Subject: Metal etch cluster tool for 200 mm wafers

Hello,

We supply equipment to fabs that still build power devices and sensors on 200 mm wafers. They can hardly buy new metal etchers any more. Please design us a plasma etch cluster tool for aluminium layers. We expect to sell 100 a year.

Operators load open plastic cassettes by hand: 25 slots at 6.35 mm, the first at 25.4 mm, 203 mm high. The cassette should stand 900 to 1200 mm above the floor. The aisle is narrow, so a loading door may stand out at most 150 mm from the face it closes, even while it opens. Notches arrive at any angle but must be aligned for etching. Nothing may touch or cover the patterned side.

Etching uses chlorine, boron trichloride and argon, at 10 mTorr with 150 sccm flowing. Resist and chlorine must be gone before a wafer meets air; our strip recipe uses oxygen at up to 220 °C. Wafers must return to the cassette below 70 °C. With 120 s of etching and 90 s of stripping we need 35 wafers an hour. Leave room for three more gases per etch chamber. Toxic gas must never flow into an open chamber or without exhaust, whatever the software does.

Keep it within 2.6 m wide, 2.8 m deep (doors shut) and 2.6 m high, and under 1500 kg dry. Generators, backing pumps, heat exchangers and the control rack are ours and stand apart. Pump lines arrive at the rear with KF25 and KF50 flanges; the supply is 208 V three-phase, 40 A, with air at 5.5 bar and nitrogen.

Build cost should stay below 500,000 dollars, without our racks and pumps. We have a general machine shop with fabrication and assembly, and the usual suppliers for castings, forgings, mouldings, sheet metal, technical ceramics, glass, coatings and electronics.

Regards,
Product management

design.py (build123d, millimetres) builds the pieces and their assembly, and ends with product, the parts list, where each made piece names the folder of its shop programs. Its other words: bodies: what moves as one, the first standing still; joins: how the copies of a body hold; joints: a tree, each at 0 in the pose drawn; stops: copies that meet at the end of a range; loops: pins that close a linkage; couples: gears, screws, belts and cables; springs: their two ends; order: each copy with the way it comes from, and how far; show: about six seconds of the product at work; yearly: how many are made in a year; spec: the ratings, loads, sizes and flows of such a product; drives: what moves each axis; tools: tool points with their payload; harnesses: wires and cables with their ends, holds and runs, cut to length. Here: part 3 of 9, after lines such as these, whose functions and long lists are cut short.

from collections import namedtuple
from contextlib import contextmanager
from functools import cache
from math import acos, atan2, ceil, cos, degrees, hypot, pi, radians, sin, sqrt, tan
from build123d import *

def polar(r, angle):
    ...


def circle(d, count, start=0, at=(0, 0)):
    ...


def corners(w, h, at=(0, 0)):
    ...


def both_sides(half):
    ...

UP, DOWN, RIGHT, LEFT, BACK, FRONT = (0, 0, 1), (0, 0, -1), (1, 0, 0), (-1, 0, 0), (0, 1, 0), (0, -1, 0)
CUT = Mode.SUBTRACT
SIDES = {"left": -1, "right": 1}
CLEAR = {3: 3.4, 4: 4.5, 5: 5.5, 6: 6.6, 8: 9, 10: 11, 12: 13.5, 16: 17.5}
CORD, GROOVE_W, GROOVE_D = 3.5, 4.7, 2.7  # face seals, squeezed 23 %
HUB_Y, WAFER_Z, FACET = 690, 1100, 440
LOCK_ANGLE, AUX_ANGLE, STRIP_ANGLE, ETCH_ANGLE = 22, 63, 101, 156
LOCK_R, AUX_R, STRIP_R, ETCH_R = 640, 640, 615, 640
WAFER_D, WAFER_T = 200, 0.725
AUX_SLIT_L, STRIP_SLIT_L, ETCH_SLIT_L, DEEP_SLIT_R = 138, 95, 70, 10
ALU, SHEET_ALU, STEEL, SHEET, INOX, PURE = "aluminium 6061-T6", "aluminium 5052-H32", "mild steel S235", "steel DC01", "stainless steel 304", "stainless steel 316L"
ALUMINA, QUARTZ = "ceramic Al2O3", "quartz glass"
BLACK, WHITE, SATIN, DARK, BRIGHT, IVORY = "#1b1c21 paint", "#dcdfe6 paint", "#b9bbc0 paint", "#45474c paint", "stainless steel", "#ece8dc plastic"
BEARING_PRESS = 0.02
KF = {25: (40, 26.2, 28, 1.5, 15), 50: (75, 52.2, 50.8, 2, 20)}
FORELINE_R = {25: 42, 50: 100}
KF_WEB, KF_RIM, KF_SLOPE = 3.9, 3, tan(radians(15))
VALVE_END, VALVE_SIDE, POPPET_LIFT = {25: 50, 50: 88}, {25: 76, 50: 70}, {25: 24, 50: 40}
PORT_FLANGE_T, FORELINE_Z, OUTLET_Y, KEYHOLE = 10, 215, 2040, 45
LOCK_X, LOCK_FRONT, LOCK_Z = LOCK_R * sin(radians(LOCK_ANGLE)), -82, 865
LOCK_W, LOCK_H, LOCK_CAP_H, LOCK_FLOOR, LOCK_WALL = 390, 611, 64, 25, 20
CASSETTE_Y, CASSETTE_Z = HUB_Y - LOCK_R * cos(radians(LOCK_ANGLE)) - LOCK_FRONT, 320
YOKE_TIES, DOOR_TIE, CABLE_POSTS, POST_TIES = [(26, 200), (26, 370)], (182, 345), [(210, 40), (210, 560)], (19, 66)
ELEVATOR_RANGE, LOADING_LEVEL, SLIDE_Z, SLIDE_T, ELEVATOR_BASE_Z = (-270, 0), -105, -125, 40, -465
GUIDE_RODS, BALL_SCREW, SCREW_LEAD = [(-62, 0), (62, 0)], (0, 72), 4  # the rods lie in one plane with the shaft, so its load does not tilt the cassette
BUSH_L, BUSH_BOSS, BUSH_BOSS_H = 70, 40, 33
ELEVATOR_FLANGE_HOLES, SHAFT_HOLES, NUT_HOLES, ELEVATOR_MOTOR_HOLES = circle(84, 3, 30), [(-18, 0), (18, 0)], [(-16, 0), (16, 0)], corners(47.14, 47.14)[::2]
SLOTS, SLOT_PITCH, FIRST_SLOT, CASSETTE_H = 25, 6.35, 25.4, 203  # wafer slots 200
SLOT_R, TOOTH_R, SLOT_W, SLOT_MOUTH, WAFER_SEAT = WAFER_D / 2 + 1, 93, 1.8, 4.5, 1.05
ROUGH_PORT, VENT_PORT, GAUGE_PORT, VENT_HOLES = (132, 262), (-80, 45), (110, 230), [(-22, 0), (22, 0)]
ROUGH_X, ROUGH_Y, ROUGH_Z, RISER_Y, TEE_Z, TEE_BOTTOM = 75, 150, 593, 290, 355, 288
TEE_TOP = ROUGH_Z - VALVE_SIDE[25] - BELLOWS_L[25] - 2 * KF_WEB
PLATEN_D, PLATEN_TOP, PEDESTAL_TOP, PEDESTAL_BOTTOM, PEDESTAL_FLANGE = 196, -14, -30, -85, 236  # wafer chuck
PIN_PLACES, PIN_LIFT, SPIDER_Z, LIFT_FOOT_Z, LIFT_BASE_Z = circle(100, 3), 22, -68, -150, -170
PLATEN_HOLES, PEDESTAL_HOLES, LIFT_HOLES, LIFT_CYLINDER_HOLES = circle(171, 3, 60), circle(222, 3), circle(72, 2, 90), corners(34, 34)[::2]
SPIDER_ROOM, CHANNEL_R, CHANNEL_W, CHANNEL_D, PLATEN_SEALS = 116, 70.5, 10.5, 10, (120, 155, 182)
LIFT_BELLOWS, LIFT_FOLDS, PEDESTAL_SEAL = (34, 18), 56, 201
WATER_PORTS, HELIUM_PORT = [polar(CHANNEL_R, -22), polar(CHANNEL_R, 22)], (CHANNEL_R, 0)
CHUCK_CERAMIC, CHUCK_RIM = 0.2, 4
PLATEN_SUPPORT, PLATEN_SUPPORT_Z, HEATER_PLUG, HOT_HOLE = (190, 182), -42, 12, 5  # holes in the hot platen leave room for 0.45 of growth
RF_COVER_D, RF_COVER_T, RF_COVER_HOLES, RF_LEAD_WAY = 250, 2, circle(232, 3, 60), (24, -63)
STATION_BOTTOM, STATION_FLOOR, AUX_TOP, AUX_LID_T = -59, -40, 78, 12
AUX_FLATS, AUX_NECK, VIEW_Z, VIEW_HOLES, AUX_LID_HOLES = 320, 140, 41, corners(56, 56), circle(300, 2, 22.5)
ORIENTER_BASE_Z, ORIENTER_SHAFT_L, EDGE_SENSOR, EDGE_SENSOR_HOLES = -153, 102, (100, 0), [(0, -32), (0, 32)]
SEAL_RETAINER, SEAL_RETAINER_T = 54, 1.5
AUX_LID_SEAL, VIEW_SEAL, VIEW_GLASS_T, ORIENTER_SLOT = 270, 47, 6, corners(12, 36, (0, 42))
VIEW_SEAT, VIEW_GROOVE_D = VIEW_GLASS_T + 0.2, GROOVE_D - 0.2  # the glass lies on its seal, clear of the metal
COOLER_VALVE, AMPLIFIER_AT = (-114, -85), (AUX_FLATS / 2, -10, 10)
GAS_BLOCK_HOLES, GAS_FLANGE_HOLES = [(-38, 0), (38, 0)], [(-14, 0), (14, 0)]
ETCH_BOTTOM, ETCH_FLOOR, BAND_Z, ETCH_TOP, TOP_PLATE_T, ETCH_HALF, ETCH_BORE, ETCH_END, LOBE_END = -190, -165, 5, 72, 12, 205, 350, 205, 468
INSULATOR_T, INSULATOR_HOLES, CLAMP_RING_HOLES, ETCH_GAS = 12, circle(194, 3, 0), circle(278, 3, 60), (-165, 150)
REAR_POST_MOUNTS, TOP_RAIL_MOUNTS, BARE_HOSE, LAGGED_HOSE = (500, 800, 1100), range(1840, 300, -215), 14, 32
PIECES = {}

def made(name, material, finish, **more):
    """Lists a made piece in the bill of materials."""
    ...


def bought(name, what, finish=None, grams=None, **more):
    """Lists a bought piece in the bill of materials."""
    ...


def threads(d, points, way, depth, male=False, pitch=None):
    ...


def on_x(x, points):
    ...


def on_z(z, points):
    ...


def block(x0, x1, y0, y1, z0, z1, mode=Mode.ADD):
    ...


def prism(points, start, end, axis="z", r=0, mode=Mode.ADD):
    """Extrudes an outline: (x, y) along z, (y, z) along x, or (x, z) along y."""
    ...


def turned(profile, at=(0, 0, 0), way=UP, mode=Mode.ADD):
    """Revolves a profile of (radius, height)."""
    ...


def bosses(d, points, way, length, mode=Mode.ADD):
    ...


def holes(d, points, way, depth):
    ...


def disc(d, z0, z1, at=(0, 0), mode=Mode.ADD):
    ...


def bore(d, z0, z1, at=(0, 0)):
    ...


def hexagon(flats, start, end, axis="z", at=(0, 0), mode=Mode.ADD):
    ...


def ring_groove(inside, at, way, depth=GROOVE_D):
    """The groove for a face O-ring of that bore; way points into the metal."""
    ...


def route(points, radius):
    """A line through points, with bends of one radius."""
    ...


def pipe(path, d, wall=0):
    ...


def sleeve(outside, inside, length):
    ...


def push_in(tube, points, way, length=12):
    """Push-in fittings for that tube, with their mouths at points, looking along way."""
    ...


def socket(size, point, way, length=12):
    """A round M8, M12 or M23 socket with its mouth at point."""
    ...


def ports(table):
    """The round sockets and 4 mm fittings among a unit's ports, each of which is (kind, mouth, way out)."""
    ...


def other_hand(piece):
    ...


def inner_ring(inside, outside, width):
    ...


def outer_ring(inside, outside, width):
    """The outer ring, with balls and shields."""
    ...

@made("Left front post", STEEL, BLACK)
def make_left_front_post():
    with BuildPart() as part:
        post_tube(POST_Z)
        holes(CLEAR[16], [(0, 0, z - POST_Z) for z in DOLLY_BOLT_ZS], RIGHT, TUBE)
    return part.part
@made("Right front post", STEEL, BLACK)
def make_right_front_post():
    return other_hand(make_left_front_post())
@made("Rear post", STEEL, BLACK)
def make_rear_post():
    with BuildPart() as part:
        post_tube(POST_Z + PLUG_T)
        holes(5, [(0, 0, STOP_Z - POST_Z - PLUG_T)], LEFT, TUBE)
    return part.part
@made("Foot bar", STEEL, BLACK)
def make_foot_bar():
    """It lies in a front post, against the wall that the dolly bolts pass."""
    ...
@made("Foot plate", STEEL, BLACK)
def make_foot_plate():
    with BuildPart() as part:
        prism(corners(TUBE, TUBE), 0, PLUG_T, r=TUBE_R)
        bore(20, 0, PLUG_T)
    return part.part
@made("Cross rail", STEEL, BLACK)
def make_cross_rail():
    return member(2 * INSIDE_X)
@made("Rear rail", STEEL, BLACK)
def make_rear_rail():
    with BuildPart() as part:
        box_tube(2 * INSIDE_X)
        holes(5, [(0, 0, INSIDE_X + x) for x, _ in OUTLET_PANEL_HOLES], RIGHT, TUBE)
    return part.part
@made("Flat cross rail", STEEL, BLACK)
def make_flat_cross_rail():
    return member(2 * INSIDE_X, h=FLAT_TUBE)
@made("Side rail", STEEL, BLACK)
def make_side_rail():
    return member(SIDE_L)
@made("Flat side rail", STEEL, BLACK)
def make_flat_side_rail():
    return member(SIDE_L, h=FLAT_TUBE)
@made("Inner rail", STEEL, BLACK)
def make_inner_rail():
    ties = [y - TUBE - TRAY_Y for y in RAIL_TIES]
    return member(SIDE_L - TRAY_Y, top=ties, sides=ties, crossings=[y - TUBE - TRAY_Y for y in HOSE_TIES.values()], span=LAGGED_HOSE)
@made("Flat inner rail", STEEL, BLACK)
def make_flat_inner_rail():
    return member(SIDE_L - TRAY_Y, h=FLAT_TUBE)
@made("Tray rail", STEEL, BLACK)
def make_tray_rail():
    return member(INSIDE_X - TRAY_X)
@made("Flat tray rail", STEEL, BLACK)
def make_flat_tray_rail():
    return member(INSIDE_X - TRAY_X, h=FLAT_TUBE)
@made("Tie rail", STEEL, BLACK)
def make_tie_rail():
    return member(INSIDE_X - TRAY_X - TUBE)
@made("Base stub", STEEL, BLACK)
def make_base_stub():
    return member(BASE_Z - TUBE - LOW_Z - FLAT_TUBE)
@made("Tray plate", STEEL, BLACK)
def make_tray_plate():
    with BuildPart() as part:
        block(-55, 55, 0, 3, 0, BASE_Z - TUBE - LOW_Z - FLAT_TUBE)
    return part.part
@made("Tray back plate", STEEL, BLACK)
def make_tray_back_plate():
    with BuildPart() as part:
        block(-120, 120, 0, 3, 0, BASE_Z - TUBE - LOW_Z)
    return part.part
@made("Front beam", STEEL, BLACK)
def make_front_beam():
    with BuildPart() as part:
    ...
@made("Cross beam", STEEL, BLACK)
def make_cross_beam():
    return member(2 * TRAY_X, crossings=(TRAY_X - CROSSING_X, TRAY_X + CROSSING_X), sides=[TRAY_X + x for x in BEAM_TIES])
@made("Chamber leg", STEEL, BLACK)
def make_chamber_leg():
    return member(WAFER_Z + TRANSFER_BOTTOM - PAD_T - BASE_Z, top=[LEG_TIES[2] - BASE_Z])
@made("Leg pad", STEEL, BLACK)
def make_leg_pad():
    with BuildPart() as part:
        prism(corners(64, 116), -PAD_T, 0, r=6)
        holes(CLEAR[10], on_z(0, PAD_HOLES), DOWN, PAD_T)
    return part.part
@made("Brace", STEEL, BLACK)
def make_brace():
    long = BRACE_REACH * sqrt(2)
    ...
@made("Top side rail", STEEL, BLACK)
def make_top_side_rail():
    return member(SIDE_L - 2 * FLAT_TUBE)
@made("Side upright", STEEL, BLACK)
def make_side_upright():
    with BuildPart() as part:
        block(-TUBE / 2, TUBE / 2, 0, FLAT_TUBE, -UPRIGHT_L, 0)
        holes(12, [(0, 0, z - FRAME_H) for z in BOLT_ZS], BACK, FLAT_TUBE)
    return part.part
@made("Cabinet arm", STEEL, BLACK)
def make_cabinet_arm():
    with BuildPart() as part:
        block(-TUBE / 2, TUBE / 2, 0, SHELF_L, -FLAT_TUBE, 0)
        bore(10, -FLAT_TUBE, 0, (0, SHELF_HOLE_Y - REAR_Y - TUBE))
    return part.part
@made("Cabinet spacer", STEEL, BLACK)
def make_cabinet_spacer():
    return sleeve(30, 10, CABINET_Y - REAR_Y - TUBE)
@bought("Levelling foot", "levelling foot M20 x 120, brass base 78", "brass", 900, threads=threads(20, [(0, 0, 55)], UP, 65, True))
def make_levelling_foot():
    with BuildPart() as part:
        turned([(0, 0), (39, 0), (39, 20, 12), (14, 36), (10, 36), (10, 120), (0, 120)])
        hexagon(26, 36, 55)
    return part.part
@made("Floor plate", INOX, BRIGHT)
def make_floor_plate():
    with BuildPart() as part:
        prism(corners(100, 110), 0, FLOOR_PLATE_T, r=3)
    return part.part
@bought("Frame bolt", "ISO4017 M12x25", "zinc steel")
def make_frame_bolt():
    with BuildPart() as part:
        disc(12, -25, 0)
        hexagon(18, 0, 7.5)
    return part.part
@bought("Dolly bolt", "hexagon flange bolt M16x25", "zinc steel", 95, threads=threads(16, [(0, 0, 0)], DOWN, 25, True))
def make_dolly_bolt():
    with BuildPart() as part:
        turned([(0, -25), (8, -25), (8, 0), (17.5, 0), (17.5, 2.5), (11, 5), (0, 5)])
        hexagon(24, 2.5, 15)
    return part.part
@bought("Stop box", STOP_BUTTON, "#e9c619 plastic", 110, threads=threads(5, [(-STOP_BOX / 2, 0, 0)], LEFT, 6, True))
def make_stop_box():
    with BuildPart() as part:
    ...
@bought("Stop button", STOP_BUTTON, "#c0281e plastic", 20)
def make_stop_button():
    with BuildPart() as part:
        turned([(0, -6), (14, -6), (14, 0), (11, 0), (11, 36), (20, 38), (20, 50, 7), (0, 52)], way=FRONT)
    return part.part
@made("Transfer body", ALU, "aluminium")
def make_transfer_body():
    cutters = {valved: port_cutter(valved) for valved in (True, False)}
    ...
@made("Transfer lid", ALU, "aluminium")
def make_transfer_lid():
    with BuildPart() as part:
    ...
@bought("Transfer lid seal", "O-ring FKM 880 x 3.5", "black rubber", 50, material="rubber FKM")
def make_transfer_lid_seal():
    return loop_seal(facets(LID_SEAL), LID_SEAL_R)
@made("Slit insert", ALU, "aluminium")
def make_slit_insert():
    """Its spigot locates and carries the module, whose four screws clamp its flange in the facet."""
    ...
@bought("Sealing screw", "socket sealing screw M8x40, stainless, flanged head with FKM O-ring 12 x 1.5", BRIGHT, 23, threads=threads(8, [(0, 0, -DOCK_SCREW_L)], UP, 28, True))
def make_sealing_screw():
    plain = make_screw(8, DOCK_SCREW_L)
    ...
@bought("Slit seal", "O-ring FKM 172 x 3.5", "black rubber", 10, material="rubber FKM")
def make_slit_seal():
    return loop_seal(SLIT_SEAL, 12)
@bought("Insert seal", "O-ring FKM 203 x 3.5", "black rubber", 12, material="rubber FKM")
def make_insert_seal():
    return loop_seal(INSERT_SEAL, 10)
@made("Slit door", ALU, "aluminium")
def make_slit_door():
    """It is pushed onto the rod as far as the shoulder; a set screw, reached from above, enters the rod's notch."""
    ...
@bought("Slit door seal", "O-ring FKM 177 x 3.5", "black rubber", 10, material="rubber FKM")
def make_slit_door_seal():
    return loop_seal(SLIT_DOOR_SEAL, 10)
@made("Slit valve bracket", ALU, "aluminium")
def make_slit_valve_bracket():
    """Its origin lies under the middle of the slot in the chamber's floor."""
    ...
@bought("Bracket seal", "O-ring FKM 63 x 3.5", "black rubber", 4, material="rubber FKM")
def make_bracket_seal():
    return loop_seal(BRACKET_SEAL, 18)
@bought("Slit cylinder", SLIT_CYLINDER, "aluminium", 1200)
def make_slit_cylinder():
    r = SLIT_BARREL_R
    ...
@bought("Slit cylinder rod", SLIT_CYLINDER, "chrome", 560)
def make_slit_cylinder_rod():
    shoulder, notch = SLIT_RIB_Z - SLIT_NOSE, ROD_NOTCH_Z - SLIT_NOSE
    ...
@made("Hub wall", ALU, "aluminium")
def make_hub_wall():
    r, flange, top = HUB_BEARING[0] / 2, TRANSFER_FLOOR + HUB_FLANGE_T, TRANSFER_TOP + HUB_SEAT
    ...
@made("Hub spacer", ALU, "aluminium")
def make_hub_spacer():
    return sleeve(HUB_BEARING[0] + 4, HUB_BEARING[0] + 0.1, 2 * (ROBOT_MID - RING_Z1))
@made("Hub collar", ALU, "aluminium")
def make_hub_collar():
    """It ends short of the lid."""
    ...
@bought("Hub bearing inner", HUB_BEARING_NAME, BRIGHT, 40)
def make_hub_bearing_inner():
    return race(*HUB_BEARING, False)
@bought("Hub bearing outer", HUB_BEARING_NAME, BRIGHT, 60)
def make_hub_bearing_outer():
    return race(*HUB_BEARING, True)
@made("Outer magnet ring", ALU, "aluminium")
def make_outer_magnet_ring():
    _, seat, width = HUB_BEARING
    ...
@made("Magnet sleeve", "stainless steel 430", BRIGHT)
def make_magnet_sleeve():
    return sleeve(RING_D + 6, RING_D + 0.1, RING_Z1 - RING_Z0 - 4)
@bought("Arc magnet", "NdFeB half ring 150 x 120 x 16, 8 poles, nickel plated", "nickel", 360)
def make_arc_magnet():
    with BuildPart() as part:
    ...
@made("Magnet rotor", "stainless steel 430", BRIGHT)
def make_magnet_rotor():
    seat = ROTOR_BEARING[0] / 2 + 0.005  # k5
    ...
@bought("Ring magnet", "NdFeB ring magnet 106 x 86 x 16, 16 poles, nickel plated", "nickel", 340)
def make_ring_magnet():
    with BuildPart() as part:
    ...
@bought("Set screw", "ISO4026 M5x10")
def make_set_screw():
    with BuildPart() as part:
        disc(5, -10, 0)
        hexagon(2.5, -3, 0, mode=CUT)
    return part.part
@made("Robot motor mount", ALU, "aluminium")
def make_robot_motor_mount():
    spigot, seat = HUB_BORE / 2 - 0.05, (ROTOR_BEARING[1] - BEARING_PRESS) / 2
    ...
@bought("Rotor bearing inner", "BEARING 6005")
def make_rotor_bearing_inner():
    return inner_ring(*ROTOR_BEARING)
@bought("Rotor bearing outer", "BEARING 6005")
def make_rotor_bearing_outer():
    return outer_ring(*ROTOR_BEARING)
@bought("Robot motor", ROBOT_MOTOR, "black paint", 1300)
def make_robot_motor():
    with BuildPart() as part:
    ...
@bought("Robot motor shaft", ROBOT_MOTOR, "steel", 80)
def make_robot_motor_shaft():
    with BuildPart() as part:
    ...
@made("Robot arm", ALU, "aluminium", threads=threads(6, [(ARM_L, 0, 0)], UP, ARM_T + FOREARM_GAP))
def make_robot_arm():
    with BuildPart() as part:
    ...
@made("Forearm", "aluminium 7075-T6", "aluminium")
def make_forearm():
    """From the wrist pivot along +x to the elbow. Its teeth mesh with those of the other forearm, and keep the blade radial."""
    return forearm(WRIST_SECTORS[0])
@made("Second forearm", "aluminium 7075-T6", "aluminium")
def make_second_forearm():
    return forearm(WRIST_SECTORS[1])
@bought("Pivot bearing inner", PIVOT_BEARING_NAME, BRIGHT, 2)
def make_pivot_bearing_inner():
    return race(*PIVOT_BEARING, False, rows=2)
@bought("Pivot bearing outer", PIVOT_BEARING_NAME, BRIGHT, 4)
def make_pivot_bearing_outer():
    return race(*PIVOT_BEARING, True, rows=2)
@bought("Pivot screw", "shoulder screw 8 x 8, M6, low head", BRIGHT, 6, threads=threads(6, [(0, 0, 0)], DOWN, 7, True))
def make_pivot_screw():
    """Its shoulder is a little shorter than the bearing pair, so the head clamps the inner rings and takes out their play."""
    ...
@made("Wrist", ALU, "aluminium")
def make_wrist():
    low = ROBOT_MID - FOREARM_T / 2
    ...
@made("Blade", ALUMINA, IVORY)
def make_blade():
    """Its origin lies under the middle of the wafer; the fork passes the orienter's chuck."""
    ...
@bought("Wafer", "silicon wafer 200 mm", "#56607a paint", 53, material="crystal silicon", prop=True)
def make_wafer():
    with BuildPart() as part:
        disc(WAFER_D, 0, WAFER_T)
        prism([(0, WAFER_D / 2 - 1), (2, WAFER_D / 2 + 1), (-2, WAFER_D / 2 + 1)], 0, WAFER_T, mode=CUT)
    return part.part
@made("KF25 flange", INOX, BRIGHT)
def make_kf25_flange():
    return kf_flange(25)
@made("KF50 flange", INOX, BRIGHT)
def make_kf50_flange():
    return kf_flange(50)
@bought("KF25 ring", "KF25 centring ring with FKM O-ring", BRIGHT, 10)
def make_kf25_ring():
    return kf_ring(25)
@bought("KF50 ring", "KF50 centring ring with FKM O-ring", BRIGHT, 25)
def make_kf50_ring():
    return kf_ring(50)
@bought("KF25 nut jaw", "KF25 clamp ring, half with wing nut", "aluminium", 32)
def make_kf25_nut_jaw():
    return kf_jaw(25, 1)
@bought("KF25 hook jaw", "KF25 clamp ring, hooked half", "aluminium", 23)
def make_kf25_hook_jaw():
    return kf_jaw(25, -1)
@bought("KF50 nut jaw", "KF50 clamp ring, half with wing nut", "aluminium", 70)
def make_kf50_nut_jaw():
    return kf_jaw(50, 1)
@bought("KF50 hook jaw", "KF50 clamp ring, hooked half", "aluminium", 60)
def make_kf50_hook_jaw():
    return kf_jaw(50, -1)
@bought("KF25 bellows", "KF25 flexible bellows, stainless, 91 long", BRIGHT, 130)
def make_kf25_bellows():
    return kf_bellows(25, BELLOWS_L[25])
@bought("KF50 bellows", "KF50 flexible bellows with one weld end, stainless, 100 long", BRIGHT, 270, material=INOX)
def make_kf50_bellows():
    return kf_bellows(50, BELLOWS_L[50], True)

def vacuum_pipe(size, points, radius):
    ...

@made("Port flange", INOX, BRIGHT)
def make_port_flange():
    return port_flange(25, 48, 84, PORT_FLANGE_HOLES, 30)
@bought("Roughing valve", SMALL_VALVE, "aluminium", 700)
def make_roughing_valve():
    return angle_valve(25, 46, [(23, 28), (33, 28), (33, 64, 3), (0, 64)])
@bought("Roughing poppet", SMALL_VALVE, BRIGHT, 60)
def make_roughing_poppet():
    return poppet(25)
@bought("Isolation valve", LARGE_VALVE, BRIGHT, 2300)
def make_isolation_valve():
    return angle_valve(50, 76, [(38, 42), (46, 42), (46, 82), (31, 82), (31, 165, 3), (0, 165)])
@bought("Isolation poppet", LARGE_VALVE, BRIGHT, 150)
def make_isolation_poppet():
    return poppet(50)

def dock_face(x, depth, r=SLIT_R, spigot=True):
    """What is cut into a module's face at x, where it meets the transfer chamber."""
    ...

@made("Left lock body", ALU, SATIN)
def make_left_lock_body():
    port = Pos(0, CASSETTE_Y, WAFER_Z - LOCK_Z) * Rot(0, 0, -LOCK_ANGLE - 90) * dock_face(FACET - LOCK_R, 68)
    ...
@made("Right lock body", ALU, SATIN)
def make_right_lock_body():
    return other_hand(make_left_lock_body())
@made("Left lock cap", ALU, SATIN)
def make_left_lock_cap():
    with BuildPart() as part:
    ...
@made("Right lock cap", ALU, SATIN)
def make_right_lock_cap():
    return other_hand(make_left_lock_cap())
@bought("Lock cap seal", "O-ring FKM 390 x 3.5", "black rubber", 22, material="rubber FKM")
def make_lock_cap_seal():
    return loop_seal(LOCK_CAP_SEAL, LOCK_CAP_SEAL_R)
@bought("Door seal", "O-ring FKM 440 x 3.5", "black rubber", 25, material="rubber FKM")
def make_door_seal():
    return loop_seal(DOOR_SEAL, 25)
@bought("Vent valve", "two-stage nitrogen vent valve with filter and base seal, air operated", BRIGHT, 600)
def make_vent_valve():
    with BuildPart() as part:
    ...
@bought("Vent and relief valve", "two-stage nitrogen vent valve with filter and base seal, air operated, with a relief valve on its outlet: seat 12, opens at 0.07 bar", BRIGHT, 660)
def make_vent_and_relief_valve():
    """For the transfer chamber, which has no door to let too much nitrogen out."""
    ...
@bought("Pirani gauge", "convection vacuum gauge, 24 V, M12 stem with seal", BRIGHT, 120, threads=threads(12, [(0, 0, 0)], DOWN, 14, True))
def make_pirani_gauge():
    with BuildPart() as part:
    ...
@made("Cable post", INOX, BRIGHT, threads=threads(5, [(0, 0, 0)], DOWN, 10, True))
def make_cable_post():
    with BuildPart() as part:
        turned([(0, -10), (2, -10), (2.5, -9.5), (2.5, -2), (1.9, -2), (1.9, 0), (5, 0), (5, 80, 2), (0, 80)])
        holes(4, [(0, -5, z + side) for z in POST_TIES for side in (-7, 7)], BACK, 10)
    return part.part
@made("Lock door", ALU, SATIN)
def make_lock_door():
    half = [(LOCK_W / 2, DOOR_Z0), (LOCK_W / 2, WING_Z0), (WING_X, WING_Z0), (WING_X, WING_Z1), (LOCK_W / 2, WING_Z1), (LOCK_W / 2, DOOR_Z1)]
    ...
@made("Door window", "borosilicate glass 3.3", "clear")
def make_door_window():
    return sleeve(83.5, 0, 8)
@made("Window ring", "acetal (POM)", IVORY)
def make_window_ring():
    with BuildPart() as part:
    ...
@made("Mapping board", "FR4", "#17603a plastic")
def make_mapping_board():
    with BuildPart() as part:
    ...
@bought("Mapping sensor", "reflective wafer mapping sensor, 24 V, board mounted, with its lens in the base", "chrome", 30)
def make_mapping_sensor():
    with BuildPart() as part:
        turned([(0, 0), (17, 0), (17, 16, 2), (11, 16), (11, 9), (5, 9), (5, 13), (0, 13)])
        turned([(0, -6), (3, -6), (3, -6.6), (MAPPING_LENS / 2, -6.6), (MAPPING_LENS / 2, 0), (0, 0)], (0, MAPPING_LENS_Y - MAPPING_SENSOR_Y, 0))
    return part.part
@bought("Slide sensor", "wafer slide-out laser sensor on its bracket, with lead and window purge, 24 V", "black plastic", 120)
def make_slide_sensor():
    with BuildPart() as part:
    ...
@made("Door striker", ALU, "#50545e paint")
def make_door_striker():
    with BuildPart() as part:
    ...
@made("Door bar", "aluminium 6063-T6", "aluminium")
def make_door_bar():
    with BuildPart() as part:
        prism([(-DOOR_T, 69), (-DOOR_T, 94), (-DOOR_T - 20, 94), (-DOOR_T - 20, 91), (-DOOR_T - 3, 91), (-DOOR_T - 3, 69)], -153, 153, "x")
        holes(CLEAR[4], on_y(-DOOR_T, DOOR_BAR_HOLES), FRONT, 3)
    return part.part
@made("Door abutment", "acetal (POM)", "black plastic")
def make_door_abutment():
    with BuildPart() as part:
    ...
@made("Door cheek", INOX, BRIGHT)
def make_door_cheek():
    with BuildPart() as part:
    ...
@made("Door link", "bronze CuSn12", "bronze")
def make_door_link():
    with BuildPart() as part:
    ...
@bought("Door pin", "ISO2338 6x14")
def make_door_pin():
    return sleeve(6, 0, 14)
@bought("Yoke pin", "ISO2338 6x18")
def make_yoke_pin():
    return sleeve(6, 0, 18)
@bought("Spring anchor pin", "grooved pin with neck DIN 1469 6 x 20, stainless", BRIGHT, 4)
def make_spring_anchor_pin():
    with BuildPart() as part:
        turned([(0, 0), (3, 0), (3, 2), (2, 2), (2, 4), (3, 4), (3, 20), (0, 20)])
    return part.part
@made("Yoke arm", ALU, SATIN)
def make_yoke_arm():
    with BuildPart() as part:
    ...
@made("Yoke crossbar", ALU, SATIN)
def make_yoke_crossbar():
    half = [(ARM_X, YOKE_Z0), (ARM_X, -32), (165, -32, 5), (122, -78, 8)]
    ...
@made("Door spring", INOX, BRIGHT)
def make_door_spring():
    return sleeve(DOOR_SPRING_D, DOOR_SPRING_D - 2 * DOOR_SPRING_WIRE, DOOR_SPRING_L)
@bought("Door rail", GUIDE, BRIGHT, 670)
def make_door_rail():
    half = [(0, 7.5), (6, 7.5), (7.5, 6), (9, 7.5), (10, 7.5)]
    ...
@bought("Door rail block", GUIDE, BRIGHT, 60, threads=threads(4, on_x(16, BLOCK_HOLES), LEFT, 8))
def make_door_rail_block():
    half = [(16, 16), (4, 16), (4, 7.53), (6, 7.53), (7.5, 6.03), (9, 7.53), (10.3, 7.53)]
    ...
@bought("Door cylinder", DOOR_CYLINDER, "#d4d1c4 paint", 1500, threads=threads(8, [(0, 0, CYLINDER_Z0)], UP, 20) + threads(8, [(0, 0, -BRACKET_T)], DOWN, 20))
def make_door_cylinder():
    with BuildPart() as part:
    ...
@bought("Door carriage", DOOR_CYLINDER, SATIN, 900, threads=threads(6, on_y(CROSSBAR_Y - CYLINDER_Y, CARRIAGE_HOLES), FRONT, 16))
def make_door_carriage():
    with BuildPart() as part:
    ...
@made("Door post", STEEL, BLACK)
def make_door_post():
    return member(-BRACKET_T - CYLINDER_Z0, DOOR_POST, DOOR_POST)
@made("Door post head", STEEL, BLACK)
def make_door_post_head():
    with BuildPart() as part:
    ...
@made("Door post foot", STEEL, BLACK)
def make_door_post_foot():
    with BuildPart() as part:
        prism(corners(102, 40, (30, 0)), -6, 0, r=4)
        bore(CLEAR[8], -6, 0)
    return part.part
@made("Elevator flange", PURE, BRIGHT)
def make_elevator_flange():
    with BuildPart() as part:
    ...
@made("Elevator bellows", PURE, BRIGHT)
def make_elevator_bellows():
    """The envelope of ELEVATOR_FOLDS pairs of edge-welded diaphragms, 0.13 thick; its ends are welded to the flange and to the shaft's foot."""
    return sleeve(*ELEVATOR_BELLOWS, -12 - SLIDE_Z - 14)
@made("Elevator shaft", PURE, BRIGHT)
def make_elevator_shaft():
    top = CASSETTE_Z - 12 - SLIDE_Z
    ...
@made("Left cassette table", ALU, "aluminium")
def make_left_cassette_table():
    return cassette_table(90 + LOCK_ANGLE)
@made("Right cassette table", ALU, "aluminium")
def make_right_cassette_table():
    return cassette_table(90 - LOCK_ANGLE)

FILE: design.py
@bought("Cassette", "open cassette for 25 wafers of 200 mm", "black plastic", 650, prop=True)
def make_cassette():
    slot = [(TOOTH_R - 1, -SLOT_MOUTH / 2), (SLOT_R, -SLOT_W / 2), (SLOT_R, SLOT_W / 2), (TOOTH_R - 1, SLOT_MOUTH / 2)]
    comb = [(r, FIRST_SLOT + k * SLOT_PITCH + z) for k in range(SLOTS) for r, z in slot]
    with BuildPart() as part:
        prism(corners(130, 224, (8, 0)), 0, CASSETTE_H, r=6)
        prism(both_sides([(-60, TOOTH_R), (20, TOOTH_R), (75, 55)]), 8, CASSETTE_H - 8, mode=CUT)
        bore(2 * TOOTH_R + 1, 8, CASSETTE_H - 8)
        turned([(0, comb[0][1]), *comb, (0, comb[-1][1])], mode=CUT)
        prism(comb + [(-r, z) for r, z in comb[::-1]], -60, 0, "x", mode=CUT)
    return part.part


@bought("Loaded cassette", "open cassette with a lot of 25 silicon wafers of 200 mm", "black plastic", 1975, prop=True)
def make_loaded_cassette():
    with BuildPart() as part:
        add(make_cassette())
        bosses(WAFER_D, [(0, 0, FIRST_SLOT + k * SLOT_PITCH - WAFER_SEAT - 0.1) for k in range(SLOTS)], UP, WAFER_T)
    return part.part


@made("Elevator slide", ALU, "aluminium")
def make_elevator_slide():
    with BuildPart() as part:
        prism([(-84, -30), (84, -30), (84, 24), (32, 96), (-32, 96), (-84, 24)], -SLIDE_T, 0, r=10)
        bosses(BUSH_BOSS, on_z(0, GUIDE_RODS), UP, BUSH_BOSS_H)
        holes(28 - BEARING_PRESS, on_z(-SLIDE_T, GUIDE_RODS), UP, SLIDE_T + BUSH_BOSS_H)
        bore(24.2, -SLIDE_T, 0, BALL_SCREW)
        holes(4, [(BALL_SCREW[0] + x, BALL_SCREW[1] + y, -SLIDE_T) for x, y in NUT_HOLES], UP, 12)
        holes(CLEAR[6], on_z(0, SHAFT_HOLES), DOWN, SLIDE_T)
        holes(11, on_z(-13, SHAFT_HOLES), DOWN, SLIDE_T)
    return part.part


@bought("Ball bush", "long linear ball bush 16 x 28 x 70", "steel", 145)
def make_ball_bush():
    return sleeve(28, 16.04, BUSH_L)


@made("Guide rod", "hardened shaft steel", "chrome", threads=threads(10, [(0, 0, 0)], UP, 14, True))
def make_guide_rod():
    with BuildPart() as part:
        turned([(0, ELEVATOR_BASE_Z), (7, ELEVATOR_BASE_Z), (8, ELEVATOR_BASE_Z + 2), (8, 0), (3.9, 0), (3.9, 3), (5, 3), (5, 13), (4, 14), (0, 14)])
        bore(8, ELEVATOR_BASE_Z, ELEVATOR_BASE_Z + 20)
    return part.part


for hand, s in SIDES.items():
    PIECES[f"{hand.title()} lock body"]["threads"] = threads(10, [(x, CASSETTE_Y + y, 0) for x, y in GUIDE_RODS], UP, 15) + threads(5, on_x(s * LOCK_W / 2, CABLE_POSTS), (-s, 0, 0), 12)


@bought("Stop collar", "slit clamp collar, bore 16", "blackened steel", 45)
def make_stop_collar():
    return sleeve(34, 16, 12)


@made("Elevator base", ALU, "black paint")
def make_elevator_base():
    with BuildPart() as part:
        prism(corners(160, 120, (0, 45)), -16, 0, r=8)
        holes(CLEAR[8], on_z(0, GUIDE_RODS), DOWN, 16)
        bore(26 - BEARING_PRESS, -16, -8, BALL_SCREW)
        bore(22, -16, 0, BALL_SCREW)
        holes(4, [(BALL_SCREW[0] + x, BALL_SCREW[1] + y, -16) for x, y in ELEVATOR_MOTOR_HOLES], UP, 16)
    return part.part


@bought("Screw bearing inner", "BEARING 6000")
def make_screw_bearing_inner():
    return inner_ring(10, 26, 8)


@bought("Screw bearing outer", "BEARING 6000")
def make_screw_bearing_outer():
    return outer_ring(10, 26, 8)


BALL_SCREW_NAME = "ball screw 12 x 4, 380 long, with flanged nut"


@bought("Ball screw", BALL_SCREW_NAME, "steel", 320, threads=threads(10, [(0, 0, -16)], DOWN, 7, True, 0.75))
def make_ball_screw():
    with BuildPart() as part:
        turned([(0, -38), (4, -38), (4, -23), (5, -23), (5, -8), (7, -8), (7, 0), (6, 0), (6, 340), (0, 340)])
    return part.part


BEARING_NUT_H = 6


@bought("Bearing lock nut", "precision lock nut M10x0.75, locked by a brass-tipped set screw", "blackened steel", 7, threads=threads(10, [(0, 0, 0)], UP, BEARING_NUT_H, pitch=0.75))
def make_bearing_lock_nut():
    with BuildPart() as part:
        hexagon(16, 0, BEARING_NUT_H)
        bore(10, 0, BEARING_NUT_H)
        bosses(3, [(0, 8, BEARING_NUT_H / 2)], BACK, 1.5)
        hexagon(1.5, 8, 9.5, "y", (0, BEARING_NUT_H / 2), CUT)
    return part.part


@bought("Ball nut", BALL_SCREW_NAME, "steel", 130)
def make_ball_nut():
    with BuildPart() as part:
        disc(42, -8, 0)
        disc(24, 0, 30)
        bore(12.05, -8, 30)
        holes(CLEAR[4], on_z(0, NUT_HOLES), DOWN, 8)
    return part.part


@bought("Shaft coupling", "slit clamp beam coupling 8 to 8", "aluminium", 35)
def make_shaft_coupling():
    return sleeve(25, 8, 32)


@made("Elevator motor spacer", ALU, "aluminium")
def make_elevator_motor_spacer():
    with BuildPart() as part:
        prism(corners(60, 60), -50, 0, r=5)
        bore(38.2, -50, -4)  # NEMA 23
        bore(22, -4, 0)  # this lip holds the outer ring of the bearing
        holes(CLEAR[4], on_z(0, ELEVATOR_MOTOR_HOLES), DOWN, 50)
        holes(20, [(0, 0, -24)], BACK, 30)  # for the key of the coupling
    return part.part


ELEVATOR_MOTOR, ELEVATOR_SOCKET = "stepper motor NEMA 23, 24 V 2.8 A, 1.2 N m, with spring brake, absolute encoder and built-in RS-485 drive", (0, 44, -100)


@bought("Elevator motor", ELEVATOR_MOTOR, "aluminium", 1400)
def make_elevator_motor():
    with BuildPart() as part:
        prism(corners(57, 57), -5, 0, r=4)
        prism([p for a in range(0, 360, 90) for p in (polar(31, a - 23), polar(31, a + 23))], -115, -5)
        disc(38.1, 0, 1.6)
        block(-14, 14, 20, 32, -115, -70)
        socket(12, ELEVATOR_SOCKET, BACK)
        bore(8.05, -30, 1.6)
        holes(CLEAR[4], on_z(0, ELEVATOR_MOTOR_HOLES), DOWN, 5)
    return part.part


@bought("Elevator motor shaft", ELEVATOR_MOTOR, "steel", 25)
def make_elevator_motor_shaft():
    with BuildPart() as part:
        disc(8, -30, 24)
    return part.part


LOCK_RISER = [(0, 0, 0), (0, 0, -60), (LOCK_X - ROUGH_PORT[0] - ROUGH_X, RISER_Y - LOCK_FRONT - ROUGH_PORT[1], -155)]
LOCK_RISER += [(*LOCK_RISER[2][:2], ROUGH_Z - LOCK_Z + PORT_FLANGE_T)]
LOCK_RISER += [(LOCK_RISER[3][0], ROUGH_Y + VALVE_END[25] + KF_WEB + KF[25][4] - LOCK_FRONT - ROUGH_PORT[1], LOCK_RISER[3][2])]


@made("Left lock riser", INOX, BRIGHT)
def make_left_lock_riser():
    return vacuum_pipe(25, LOCK_RISER, FORELINE_R[25])


@made("Right lock riser", INOX, BRIGHT)
def make_right_lock_riser():
    return other_hand(make_left_lock_riser())


@made("Roughing tee", INOX, "chrome")
def make_roughing_tee():
    with BuildPart() as part:
        disc(KF[25][2], TEE_BOTTOM + KF[25][4] - TEE_Z, TEE_TOP - KF[25][4] - TEE_Z)
        bore(25, -100, 100)
        holes(22, [(0, 0, 0)], LEFT, 20)
    return part.part


ROUGHING_BRANCH = [(-2 * ROUGH_X, 0, TEE_TOP - KF[25][4] - TEE_Z), (-2 * ROUGH_X, 0, 0), (-5, 0, 0)]


@made("Roughing branch", INOX, "chrome")
def make_roughing_branch():
    with BuildPart() as part:
        pipe(route(ROUGHING_BRANCH, FORELINE_R[25]), *KF[25][2:4])
        bore(KF[25][2], -20, 20)
    return part.part


# ---------------------------------------------------------------- Pedestals and wafer lifts
def ring_channel(width, z, way, mode=CUT):
    with BuildSketch(Plane.XY.offset(z), mode=Mode.PRIVATE) as channel:
        SlotArc(Edge.make_three_point_arc(WATER_PORTS[0], (-CHANNEL_R, 0), WATER_PORTS[1]), width)
    extrude(channel.sketch, CHANNEL_D, dir=way, mode=mode)

def lift_features():
    """The room for the lift's spider and stem, and the screws of its flange."""
    bore(SPIDER_ROOM, SPIDER_Z - 2, PEDESTAL_TOP)
    bore(14, PEDESTAL_BOTTOM, PEDESTAL_TOP)
    holes(5, on_z(PEDESTAL_BOTTOM, LIFT_HOLES), UP, 11)


def pedestal_features():
    """The water channel with its two ports, and the seals and screws of the platen."""
    lift_features()
    ring_channel(CHANNEL_W, PEDESTAL_TOP, DOWN)
    holes(8.5, on_z(PEDESTAL_BOTTOM, WATER_PORTS), UP, 50)
    holes(12, on_z(PEDESTAL_BOTTOM, WATER_PORTS), UP, 16)
    for inside in PLATEN_SEALS:
        ring_groove(inside, (0, 0, PEDESTAL_TOP), DOWN)
    holes(CLEAR[5], on_z(PEDESTAL_BOTTOM, PLATEN_HOLES), UP, 60)
    holes(10, on_z(PEDESTAL_BOTTOM, PLATEN_HOLES), UP, 13)


@made("Pedestal", ALU, "aluminium")
def make_pedestal():
    with BuildPart() as part:
        disc(PEDESTAL_FLANGE, PEDESTAL_BOTTOM, STATION_BOTTOM)
        disc(PLATEN_D, STATION_BOTTOM, PEDESTAL_TOP)
        holes(CLEAR[6], on_z(PEDESTAL_BOTTOM, PEDESTAL_HOLES), UP, 30)
        pedestal_features()
    return part.part


@made("Cathode", ALU, "aluminium")
def make_cathode():
    with BuildPart() as part:
        disc(PEDESTAL_FLANGE, PEDESTAL_BOTTOM, PEDESTAL_TOP)
        holes(6, on_z(PEDESTAL_BOTTOM, INSULATOR_HOLES), UP, 16)
        ring_groove(216, (0, 0, PEDESTAL_BOTTOM), UP)
        bore(6.2, PEDESTAL_BOTTOM, PEDESTAL_TOP, HELIUM_PORT)
        holes(8, [(*HELIUM_PORT, PEDESTAL_BOTTOM)], UP, 14)
        pedestal_features()
    return part.part


def platen_disc(pin_hole):
    turned([(0, PEDESTAL_TOP), (PLATEN_D / 2, PEDESTAL_TOP), (PLATEN_D / 2, PLATEN_TOP, 1.5), (0, PLATEN_TOP)])
    holes(pin_hole, on_z(PEDESTAL_TOP, PIN_PLACES), UP, 16)


def platen_features():
    platen_disc(4.2)
    holes(5, on_z(PEDESTAL_TOP, PLATEN_HOLES), UP, 10)


@made("Platen", ALU, "aluminium")
def make_platen():
    with BuildPart() as part:
        platen_features()
    return part.part


@made("Electrostatic chuck", ALU, "#8d8a82 paint")
def make_electrostatic_chuck():
    """A monopolar chuck: the body is the electrode, and CHUCK_CERAMIC of plasma-sprayed alumina on face and edge is the dielectric.
    500 V from the bias match hold the wafer with 1.6 kPa, against 1.0 kPa of helium inside the rim."""
    groove_r = PLATEN_D / 2 - CHUCK_RIM - 1
    with BuildPart() as part:
        platen_features()
        turned(corners(2, 0.5, (groove_r, PLATEN_TOP - 0.25)), mode=CUT)
        with BuildSketch(Plane.XY.offset(PLATEN_TOP)):
            SlotCenterPoint(((CHANNEL_R + groove_r - 0.5) / 2, 0), HELIUM_PORT, 2)
        extrude(amount=-0.5, mode=CUT)
        bore(1.5, PEDESTAL_TOP, PLATEN_TOP, HELIUM_PORT)
    return part.part


@made("Heater base", ALU, "aluminium")
def make_heater_base():
    """It stays at the chamber's temperature, and carries all the seals and the lift."""
    with BuildPart() as part:
        disc(PEDESTAL_FLANGE, PEDESTAL_BOTTOM, STATION_BOTTOM)
        disc(PLATEN_D, STATION_BOTTOM, PLATEN_SUPPORT_Z)
        disc(PLATEN_SUPPORT[1] - 1, PLATEN_SUPPORT_Z, STATION_FLOOR)
        holes(CLEAR[6], on_z(PEDESTAL_BOTTOM, PEDESTAL_HOLES), UP, 30)
        lift_features()
        holes(HEATER_PLUG, on_z(PEDESTAL_BOTTOM, WATER_PORTS), UP, 50)
        holes(4, on_z(STATION_FLOOR, PLATEN_HOLES), DOWN, 12)
    return part.part


@made("Platen support", QUARTZ, "clear")
def make_platen_support():
    """The thermal break: with screws, legs and gas it passes 0.45 W/K, so the platen holds 250 C on about 200 W, radiation included."""
    return sleeve(*PLATEN_SUPPORT, PEDESTAL_TOP - PLATEN_SUPPORT_Z)


@made("Hot platen", ALU, "aluminium")
def make_hot_platen():
    with BuildPart() as part:
        platen_disc(HOT_HOLE)
        ring_channel(CHANNEL_W, PEDESTAL_TOP, UP)
        holes(HOT_HOLE, on_z(PEDESTAL_TOP, PLATEN_HOLES), UP, 16)
        holes(9, on_z(PLATEN_TOP, PLATEN_HOLES), DOWN, 5)
    return part.part


HEATER_LEG = 80


@bought("Platen heater", "tubular heater 208 V 1000 W, bent to a ring, with Pt100, thermal fuse, leads and an O-ring sealed plug on each cold leg", BRIGHT, 240)
def make_platen_heater():
    r = HEATER_PLUG / 2
    with BuildPart() as part:
        ring_channel(CHANNEL_W + 0.06, PEDESTAL_TOP, UP, Mode.ADD)
        bosses(7.5, on_z(PEDESTAL_TOP, WATER_PORTS), DOWN, HEATER_LEG)
        for at in on_z(PEDESTAL_BOTTOM, WATER_PORTS):
            turned([(0, 0), (r - 0.1, 0), (r - 0.1, 6), (r, 6.5), (r, 8.5), (r - 0.1, 9), (r - 0.1, 15), (0, 15)], at)
    return part.part


@bought("Hose tail", "hose tail M12 with shoulder seal, for 10 mm hose, stainless", BRIGHT, 35, threads=threads(12, [(0, 0, 0)], DOWN, 12, True))
def make_hose_tail():
    with BuildPart() as part:
        turned([(4, -12), (6, -12), (6, 8), (5, 8), (5, 22), (6, 22), (5, 30), (4, 30)])
        hexagon(17, 0, 8)
        bore(8, -12, 30)
    return part.part


HELIUM_INLET = (0, 0, -110)


@bought("Helium stem", "helium feedthrough with ceramic break, nose and shoulder seals, thread M8, for 4 mm tube", BRIGHT, 70, threads=threads(8, [(0, 0, 0)], UP, 12, True))
def make_helium_stem():
    with BuildPart() as part:
        turned([(0, -98), (6, -98), (6, 0), (4, 0), (4, 12), (3, 12), (3, PEDESTAL_TOP - PEDESTAL_BOTTOM), (0, PEDESTAL_TOP - PEDESTAL_BOTTOM)])
        hexagon(14, -8, 0)
        push_in(4, [HELIUM_INLET], DOWN)
        bore(1.5, HELIUM_INLET[2], PEDESTAL_TOP - PEDESTAL_BOTTOM)
    return part.part


@made("Lift spider", ALU, "aluminium")
def make_lift_spider():
    with BuildPart() as part:
        with BuildSketch():
            Circle(14)
            for x, y in PIN_PLACES:
                SlotCenterPoint((x / 2, y / 2), (x, y), 12)
        extrude(amount=6)
        holes(4, on_z(0, PIN_PLACES), UP, 6)
        bore(CLEAR[4], 0, 6)
    return part.part


@made("Lift pin", ALUMINA, IVORY)
def make_lift_pin():
    with BuildPart() as part:
        turned([(0, 0), (1.98, 0), (1.98, PLATEN_TOP - 1 - SPIDER_Z, 1), (0, PLATEN_TOP - 1 - SPIDER_Z)])
    return part.part


@made("Lift stem", PURE, BRIGHT, threads=threads(6, [(0, 0, 0)], UP, 13))
def make_lift_stem():
    top = SPIDER_Z - LIFT_FOOT_Z
    with BuildPart() as part:
        turned([(0, 0), (17, 0), (17, 6), (5, 6, 1), (5, top), (0, top)])
        bore(6, 0, 13)
        bore(4, top - 10, top)
    return part.part


@made("Lift bellows", PURE, BRIGHT)
def make_lift_bellows():
    """The envelope of LIFT_FOLDS pairs of edge-welded diaphragms, 0.1 thick; its ends are welded to the flange and to the stem's foot."""
    return sleeve(*LIFT_BELLOWS, PEDESTAL_BOTTOM - 8 - LIFT_FOOT_Z - 6)


@made("Lift flange", PURE, BRIGHT)
def make_lift_flange():
    with BuildPart() as part:
        disc(86, -8, 0)
        bore(18, -8, 0)
        ring_groove(30, (0, 0, 0), DOWN)
        holes(CLEAR[5], on_z(0, LIFT_HOLES), DOWN, 8)
    return part.part


def lift_housing(base):
    top = PEDESTAL_BOTTOM - 8 - base
    with BuildPart() as part:
        turned([(7, 0), (30, 0), (30, top - 8, 1), (43, top - 8), (43, top), (20, top), (20, 12), (7, 12)])
        holes(CLEAR[5], on_z(top, LIFT_HOLES), DOWN, 8)
        holes(4, on_z(0, LIFT_CYLINDER_HOLES), UP, 12)
    return part.part


@made("Lift housing", ALU, "aluminium")
def make_lift_housing():
    return lift_housing(LIFT_BASE_Z)


RF_COVER_Z = ETCH_BOTTOM - RF_COVER_T
LIFT_LINK_L = LIFT_BASE_Z - RF_COVER_Z


@made("Cathode lift housing", "acetal (POM)", IVORY)
def make_cathode_lift_housing():
    """With the link, it keeps the cathode's RF and DC from the earthed cylinder."""
    return lift_housing(ETCH_BOTTOM)


@made("Cathode lift link", "acetal (POM)", IVORY, threads=threads(6, [(0, 0, LIFT_LINK_L + 2)], UP, 8, True))
def make_cathode_lift_link():
    top = LIFT_LINK_L
    with BuildPart() as part:
        turned([(0, 0), (8, 0), (8, top), (2.3, top), (2.3, top + 2), (3, top + 2), (3, top + 9.4), (2.4, top + 10), (0, top + 10)])
        bore(6, 0, 12)
    return part.part


@made("RF cover", SHEET_ALU, "aluminium")
def make_rf_cover():
    """It shuts the live underside of the cathode into the earthed body, and earths the lift cylinder, which hangs outside."""
    with BuildPart() as part:
        disc(RF_COVER_D, 0, RF_COVER_T)
        holes(CLEAR[4], on_z(0, RF_COVER_HOLES + LIFT_CYLINDER_HOLES), UP, RF_COVER_T)
        holes(13, on_z(0, [(0, 0), HELIUM_PORT, RF_LEAD_WAY]), UP, RF_COVER_T)
        holes(BARE_HOSE + 3, on_z(0, WATER_PORTS), UP, RF_COVER_T)
    return part.part


LIFT_CYLINDER, LIFT_AIR_PORTS, LIFT_SWITCHES = "compact air cylinder, bore 25, stroke 22, non-rotating, two reed switches", [(-34, 0, -8), (-34, 0, -46)], (0, 0, -64)


@bought("Lift cylinder", LIFT_CYLINDER, "aluminium", 260)
def make_lift_cylinder():
    with BuildPart() as part:
        prism(corners(48, 48), -52, 0, r=5)
        for a in range(0, 360, 90):
            holes(5, on_z(0, [polar(24, a - 16), polar(24, a + 16)]), DOWN, 52)
        push_in(4, LIFT_AIR_PORTS, LEFT)
        socket(8, LIFT_SWITCHES, DOWN)
        bore(25, -20 - PIN_LIFT, -10)
        bore(12.05, -10, 0)
        holes(CLEAR[4], on_z(0, LIFT_CYLINDER_HOLES), DOWN, 52)
    return part.part


@bought("Lift cylinder rod", LIFT_CYLINDER, "chrome", 70, threads=threads(6, [(0, 0, 20)], UP, 10, True))
def make_lift_cylinder_rod():
    with BuildPart() as part:
        turned([(0, -20 - PIN_LIFT), (12.45, -20 - PIN_LIFT), (12.45, -10 - PIN_LIFT), (6, -10 - PIN_LIFT), (6, 20), (3, 20), (3, 30), (0, 30)])
    return part.part


# ---------------------------------------------------------------- Cool-down station and orienter
def aux_plan():
    """The left one: an octagon with a neck toward the transfer chamber."""
    neck = [tuple((Rot(0, 0, -AUX_ANGLE - 90) * Pos(FACET - AUX_R, y, 0)).position)[:2] for y in (AUX_NECK, -AUX_NECK)]
    return circle(AUX_FLATS / cos(pi / 8), 8, 112.5)[:5] + [(140, -125), *neck]


def pedestal_seat(turn=0):
    bore(PLATEN_D + 0.5, STATION_BOTTOM, STATION_FLOOR)
    ring_groove(PEDESTAL_SEAL, (0, 0, STATION_BOTTOM), UP)
    holes(6, [(Rot(0, 0, turn) * Pos(*p)).position for p in on_z(STATION_BOTTOM, PEDESTAL_HOLES)], UP, 13)


def aux_body():
    port = Rot(0, 0, -AUX_ANGLE - 90) * dock_face(FACET - AUX_R, AUX_SLIT_L, DEEP_SLIT_R, spigot=False)
    with BuildPart() as part:
        prism(aux_plan(), STATION_BOTTOM, AUX_TOP)
        bore(260, STATION_FLOOR, AUX_TOP)
        add(port, mode=CUT)
        ring_groove(AUX_LID_SEAL, (0, 0, AUX_TOP), DOWN)
        holes(6, on_z(AUX_TOP, AUX_LID_HOLES), DOWN, 15)
        holes(44, [(0, -AUX_FLATS / 2, VIEW_Z)], BACK, 50)
        holes(58, [(0, -AUX_FLATS / 2, VIEW_Z)], BACK, VIEW_SEAT)
        ring_groove(VIEW_SEAL, (0, VIEW_SEAT - AUX_FLATS / 2, VIEW_Z), BACK, VIEW_GROOVE_D)
        holes(4, [(x, -AUX_FLATS / 2, VIEW_Z + z) for x, z in VIEW_HOLES], BACK, 11)
    return part.part


@made("Cooler body", ALU, "aluminium")
def make_cooler_body():
    blank = aux_body()
    with BuildPart() as part:
        add(blank)
        pedestal_seat(-AUX_ANGLE - 90)
        bore(12, STATION_BOTTOM, STATION_FLOOR + 20, COOLER_VALVE)
        holes(6.5, [(*COOLER_VALVE, STATION_FLOOR + 10)], (-COOLER_VALVE[0], -COOLER_VALVE[1], 100), 25)
    return part.part


COOLING_VALVE_PORTS = {"inlet": ("fitting", (0, -32, -38), FRONT), "A": ("fitting", (0, -32, -51), FRONT)}


@bought("Cooling gas valve", "cooling gas fill valve with compact air cylinder, M12 stem with seal", "aluminium", 1500, threads=threads(12, [(0, 0, 0)], UP, 14, True))
def make_cooling_gas_valve():
    with BuildPart() as part:
        disc(12, 0, 14)
        disc(44, -60, 0)
        prism(corners(84, 84), -195, -60, r=8)
        holes(7, on_z(-195, [p for u in (-24, -8, 8, 24) for p in ((u, -42), (u, 42), (42, u))]), UP, 105)
        block(-85, -40, -25, 25, -192, -146)
        bore(5, -30, 14)
        ports(COOLING_VALVE_PORTS)
    return part.part


AMPLIFIER_PORTS = {"bus": ("M12 4", (31, 25, -77), DOWN), "lift": ("M8 4", (31, -25, -77), DOWN), "sensor": ("M8 4", (31, 62, 30), BACK)}


@bought("Edge amplifier", "amplifier for the edge sensor in its box, with RS-485 node and switch inputs, 24 V, stud M8", SATIN, 600, threads=threads(8, [(0, 0, 0)], LEFT, 12, True))
def make_edge_amplifier():
    with BuildPart() as part:
        prism(corners(100, 130), 0, 62, "x", r=4)
        bosses(8, [(0, 0, 0)], LEFT, 12)
        ports(AMPLIFIER_PORTS)
    return part.part


@made("Orienter body", ALU, "aluminium")
def make_orienter_body():
    blank = other_hand(aux_body())
    with BuildPart() as part:
        add(blank)
        bore(12.2, STATION_BOTTOM, STATION_FLOOR)
        bore(16, STATION_BOTTOM, STATION_BOTTOM + 3.3)
        holes(5, on_z(STATION_BOTTOM, LIFT_HOLES), UP, 12)
        holes(8, [AMPLIFIER_AT], LEFT, 16)
    return part.part


@made("Cooler lid", ALU, "aluminium")
def make_cooler_lid():
    with BuildPart() as part:
        prism(aux_plan(), 0, AUX_LID_T, r=3)
        holes(CLEAR[6], on_z(0, AUX_LID_HOLES), UP, AUX_LID_T)
    return part.part


@made("Orienter lid", ALU, "aluminium")
def make_orienter_lid():
    blank = other_hand(make_cooler_lid())
    with BuildPart() as part:
        add(blank)
        bore(20, 0, AUX_LID_T, EDGE_SENSOR)
        holes(4, [(EDGE_SENSOR[0] + x, y, AUX_LID_T) for x, y in EDGE_SENSOR_HOLES], DOWN, 9)
    return part.part


@made("View glass", "borosilicate glass 3.3", "clear")
def make_view_glass():
    return sleeve(57.5, 0, VIEW_GLASS_T)


@made("View frame", ALU, "aluminium")
def make_view_frame():
    with BuildPart() as part:
        prism(corners(72, 72), 0, 5, r=6)
        bore(52, 0, 5)
        holes(CLEAR[4], on_z(0, VIEW_HOLES), UP, 5)
    return part.part


EDGE_SENSOR_PORTS = {"lead": ("lead", (35, 0, 18), RIGHT)}


@bought("Edge sensor", "laser line sensor for the wafer's edge, 24 V, with sealed window", "white plastic", 300)
def make_edge_sensor():
    with BuildPart() as part:
        prism(corners(50, 78), 0, 5, r=4)
        prism(corners(70, 50), 5, 30, r=4)
        holes(CLEAR[4], on_z(0, EDGE_SENSOR_HOLES), UP, 5)
    return part.part


@made("Seal retainer", INOX, BRIGHT)
def make_seal_retainer():
    """The housing clamps it under the gland of the spindle's seal."""
    return sleeve(SEAL_RETAINER, 12.8, SEAL_RETAINER_T)


@made("Orienter housing", ALU, "aluminium")
def make_orienter_housing():
    top = STATION_BOTTOM - ORIENTER_BASE_Z
    with BuildPart() as part:
        turned([(7, 0), (30, 0), (30, top - 8, 1), (43, top - 8), (43, top), (21.05, top), (21.05, 12), (7, 12)])
        bore(SEAL_RETAINER + 0.3, top - SEAL_RETAINER_T, top)
        holes(CLEAR[5], on_z(top, LIFT_HOLES), DOWN, 8)
        holes(4, on_z(0, LIFT_CYLINDER_HOLES), UP, 12)
        prism(ORIENTER_SLOT, 0, 31, "x", r=5, mode=CUT)
    return part.part


ORIENTER_MOTOR, ORIENTER_LEAD = "stepper motor 42 mm, round, 24 V 1 A, with encoder, built-in RS-485 drive and sunk M8 socket", (20, 0, 11)


@bought("Orienter motor", ORIENTER_MOTOR, "black paint", 350, threads=threads(6, [(0, 0, 0)], UP, 12))
def make_orienter_motor():
    with BuildPart() as part:
        turned([(0, 12), (3, 12), (3, 0), (21, 0), (21, 50), (6.03, 50), (6.03, 40.05), (12, 40.05), (12, 19.95), (0, 19.95)])
        holes(11, [ORIENTER_LEAD], RIGHT, 1)
        socket(8, ORIENTER_LEAD, RIGHT)
    return part.part


@bought("Orienter spindle", ORIENTER_MOTOR, BRIGHT, 110, threads=threads(6, [(0, 0, ORIENTER_SHAFT_L)], UP, 9, True))
def make_orienter_spindle():
    with BuildPart() as part:
        disc(23.9, 20, 40)
        disc(12, 40, ORIENTER_SHAFT_L)
        disc(6, ORIENTER_SHAFT_L, ORIENTER_SHAFT_L + 9)
    return part.part


@made("Orienter chuck", ALU, "aluminium")
def make_orienter_chuck():
    with BuildPart() as part:
        turned([(3, 0), (9, 0), (9, 11, 3), (20, 11), (20, 17), (15, 17), (15, 16), (0, 16), (0, 10), (3, 10)])
    return part.part


# ---------------------------------------------------------------- Strip chambers
def gas_riser(at, z0, z1):
    """The drilling from the gas flange under a body to a seal in its top."""
    bore(4, z0, z1, at)
    bore(14, z1 - GROOVE_D, z1, at)
    holes(4, [(at[0] + x, at[1] + y, z0) for x, y in GAS_FLANGE_HOLES], UP, 11)
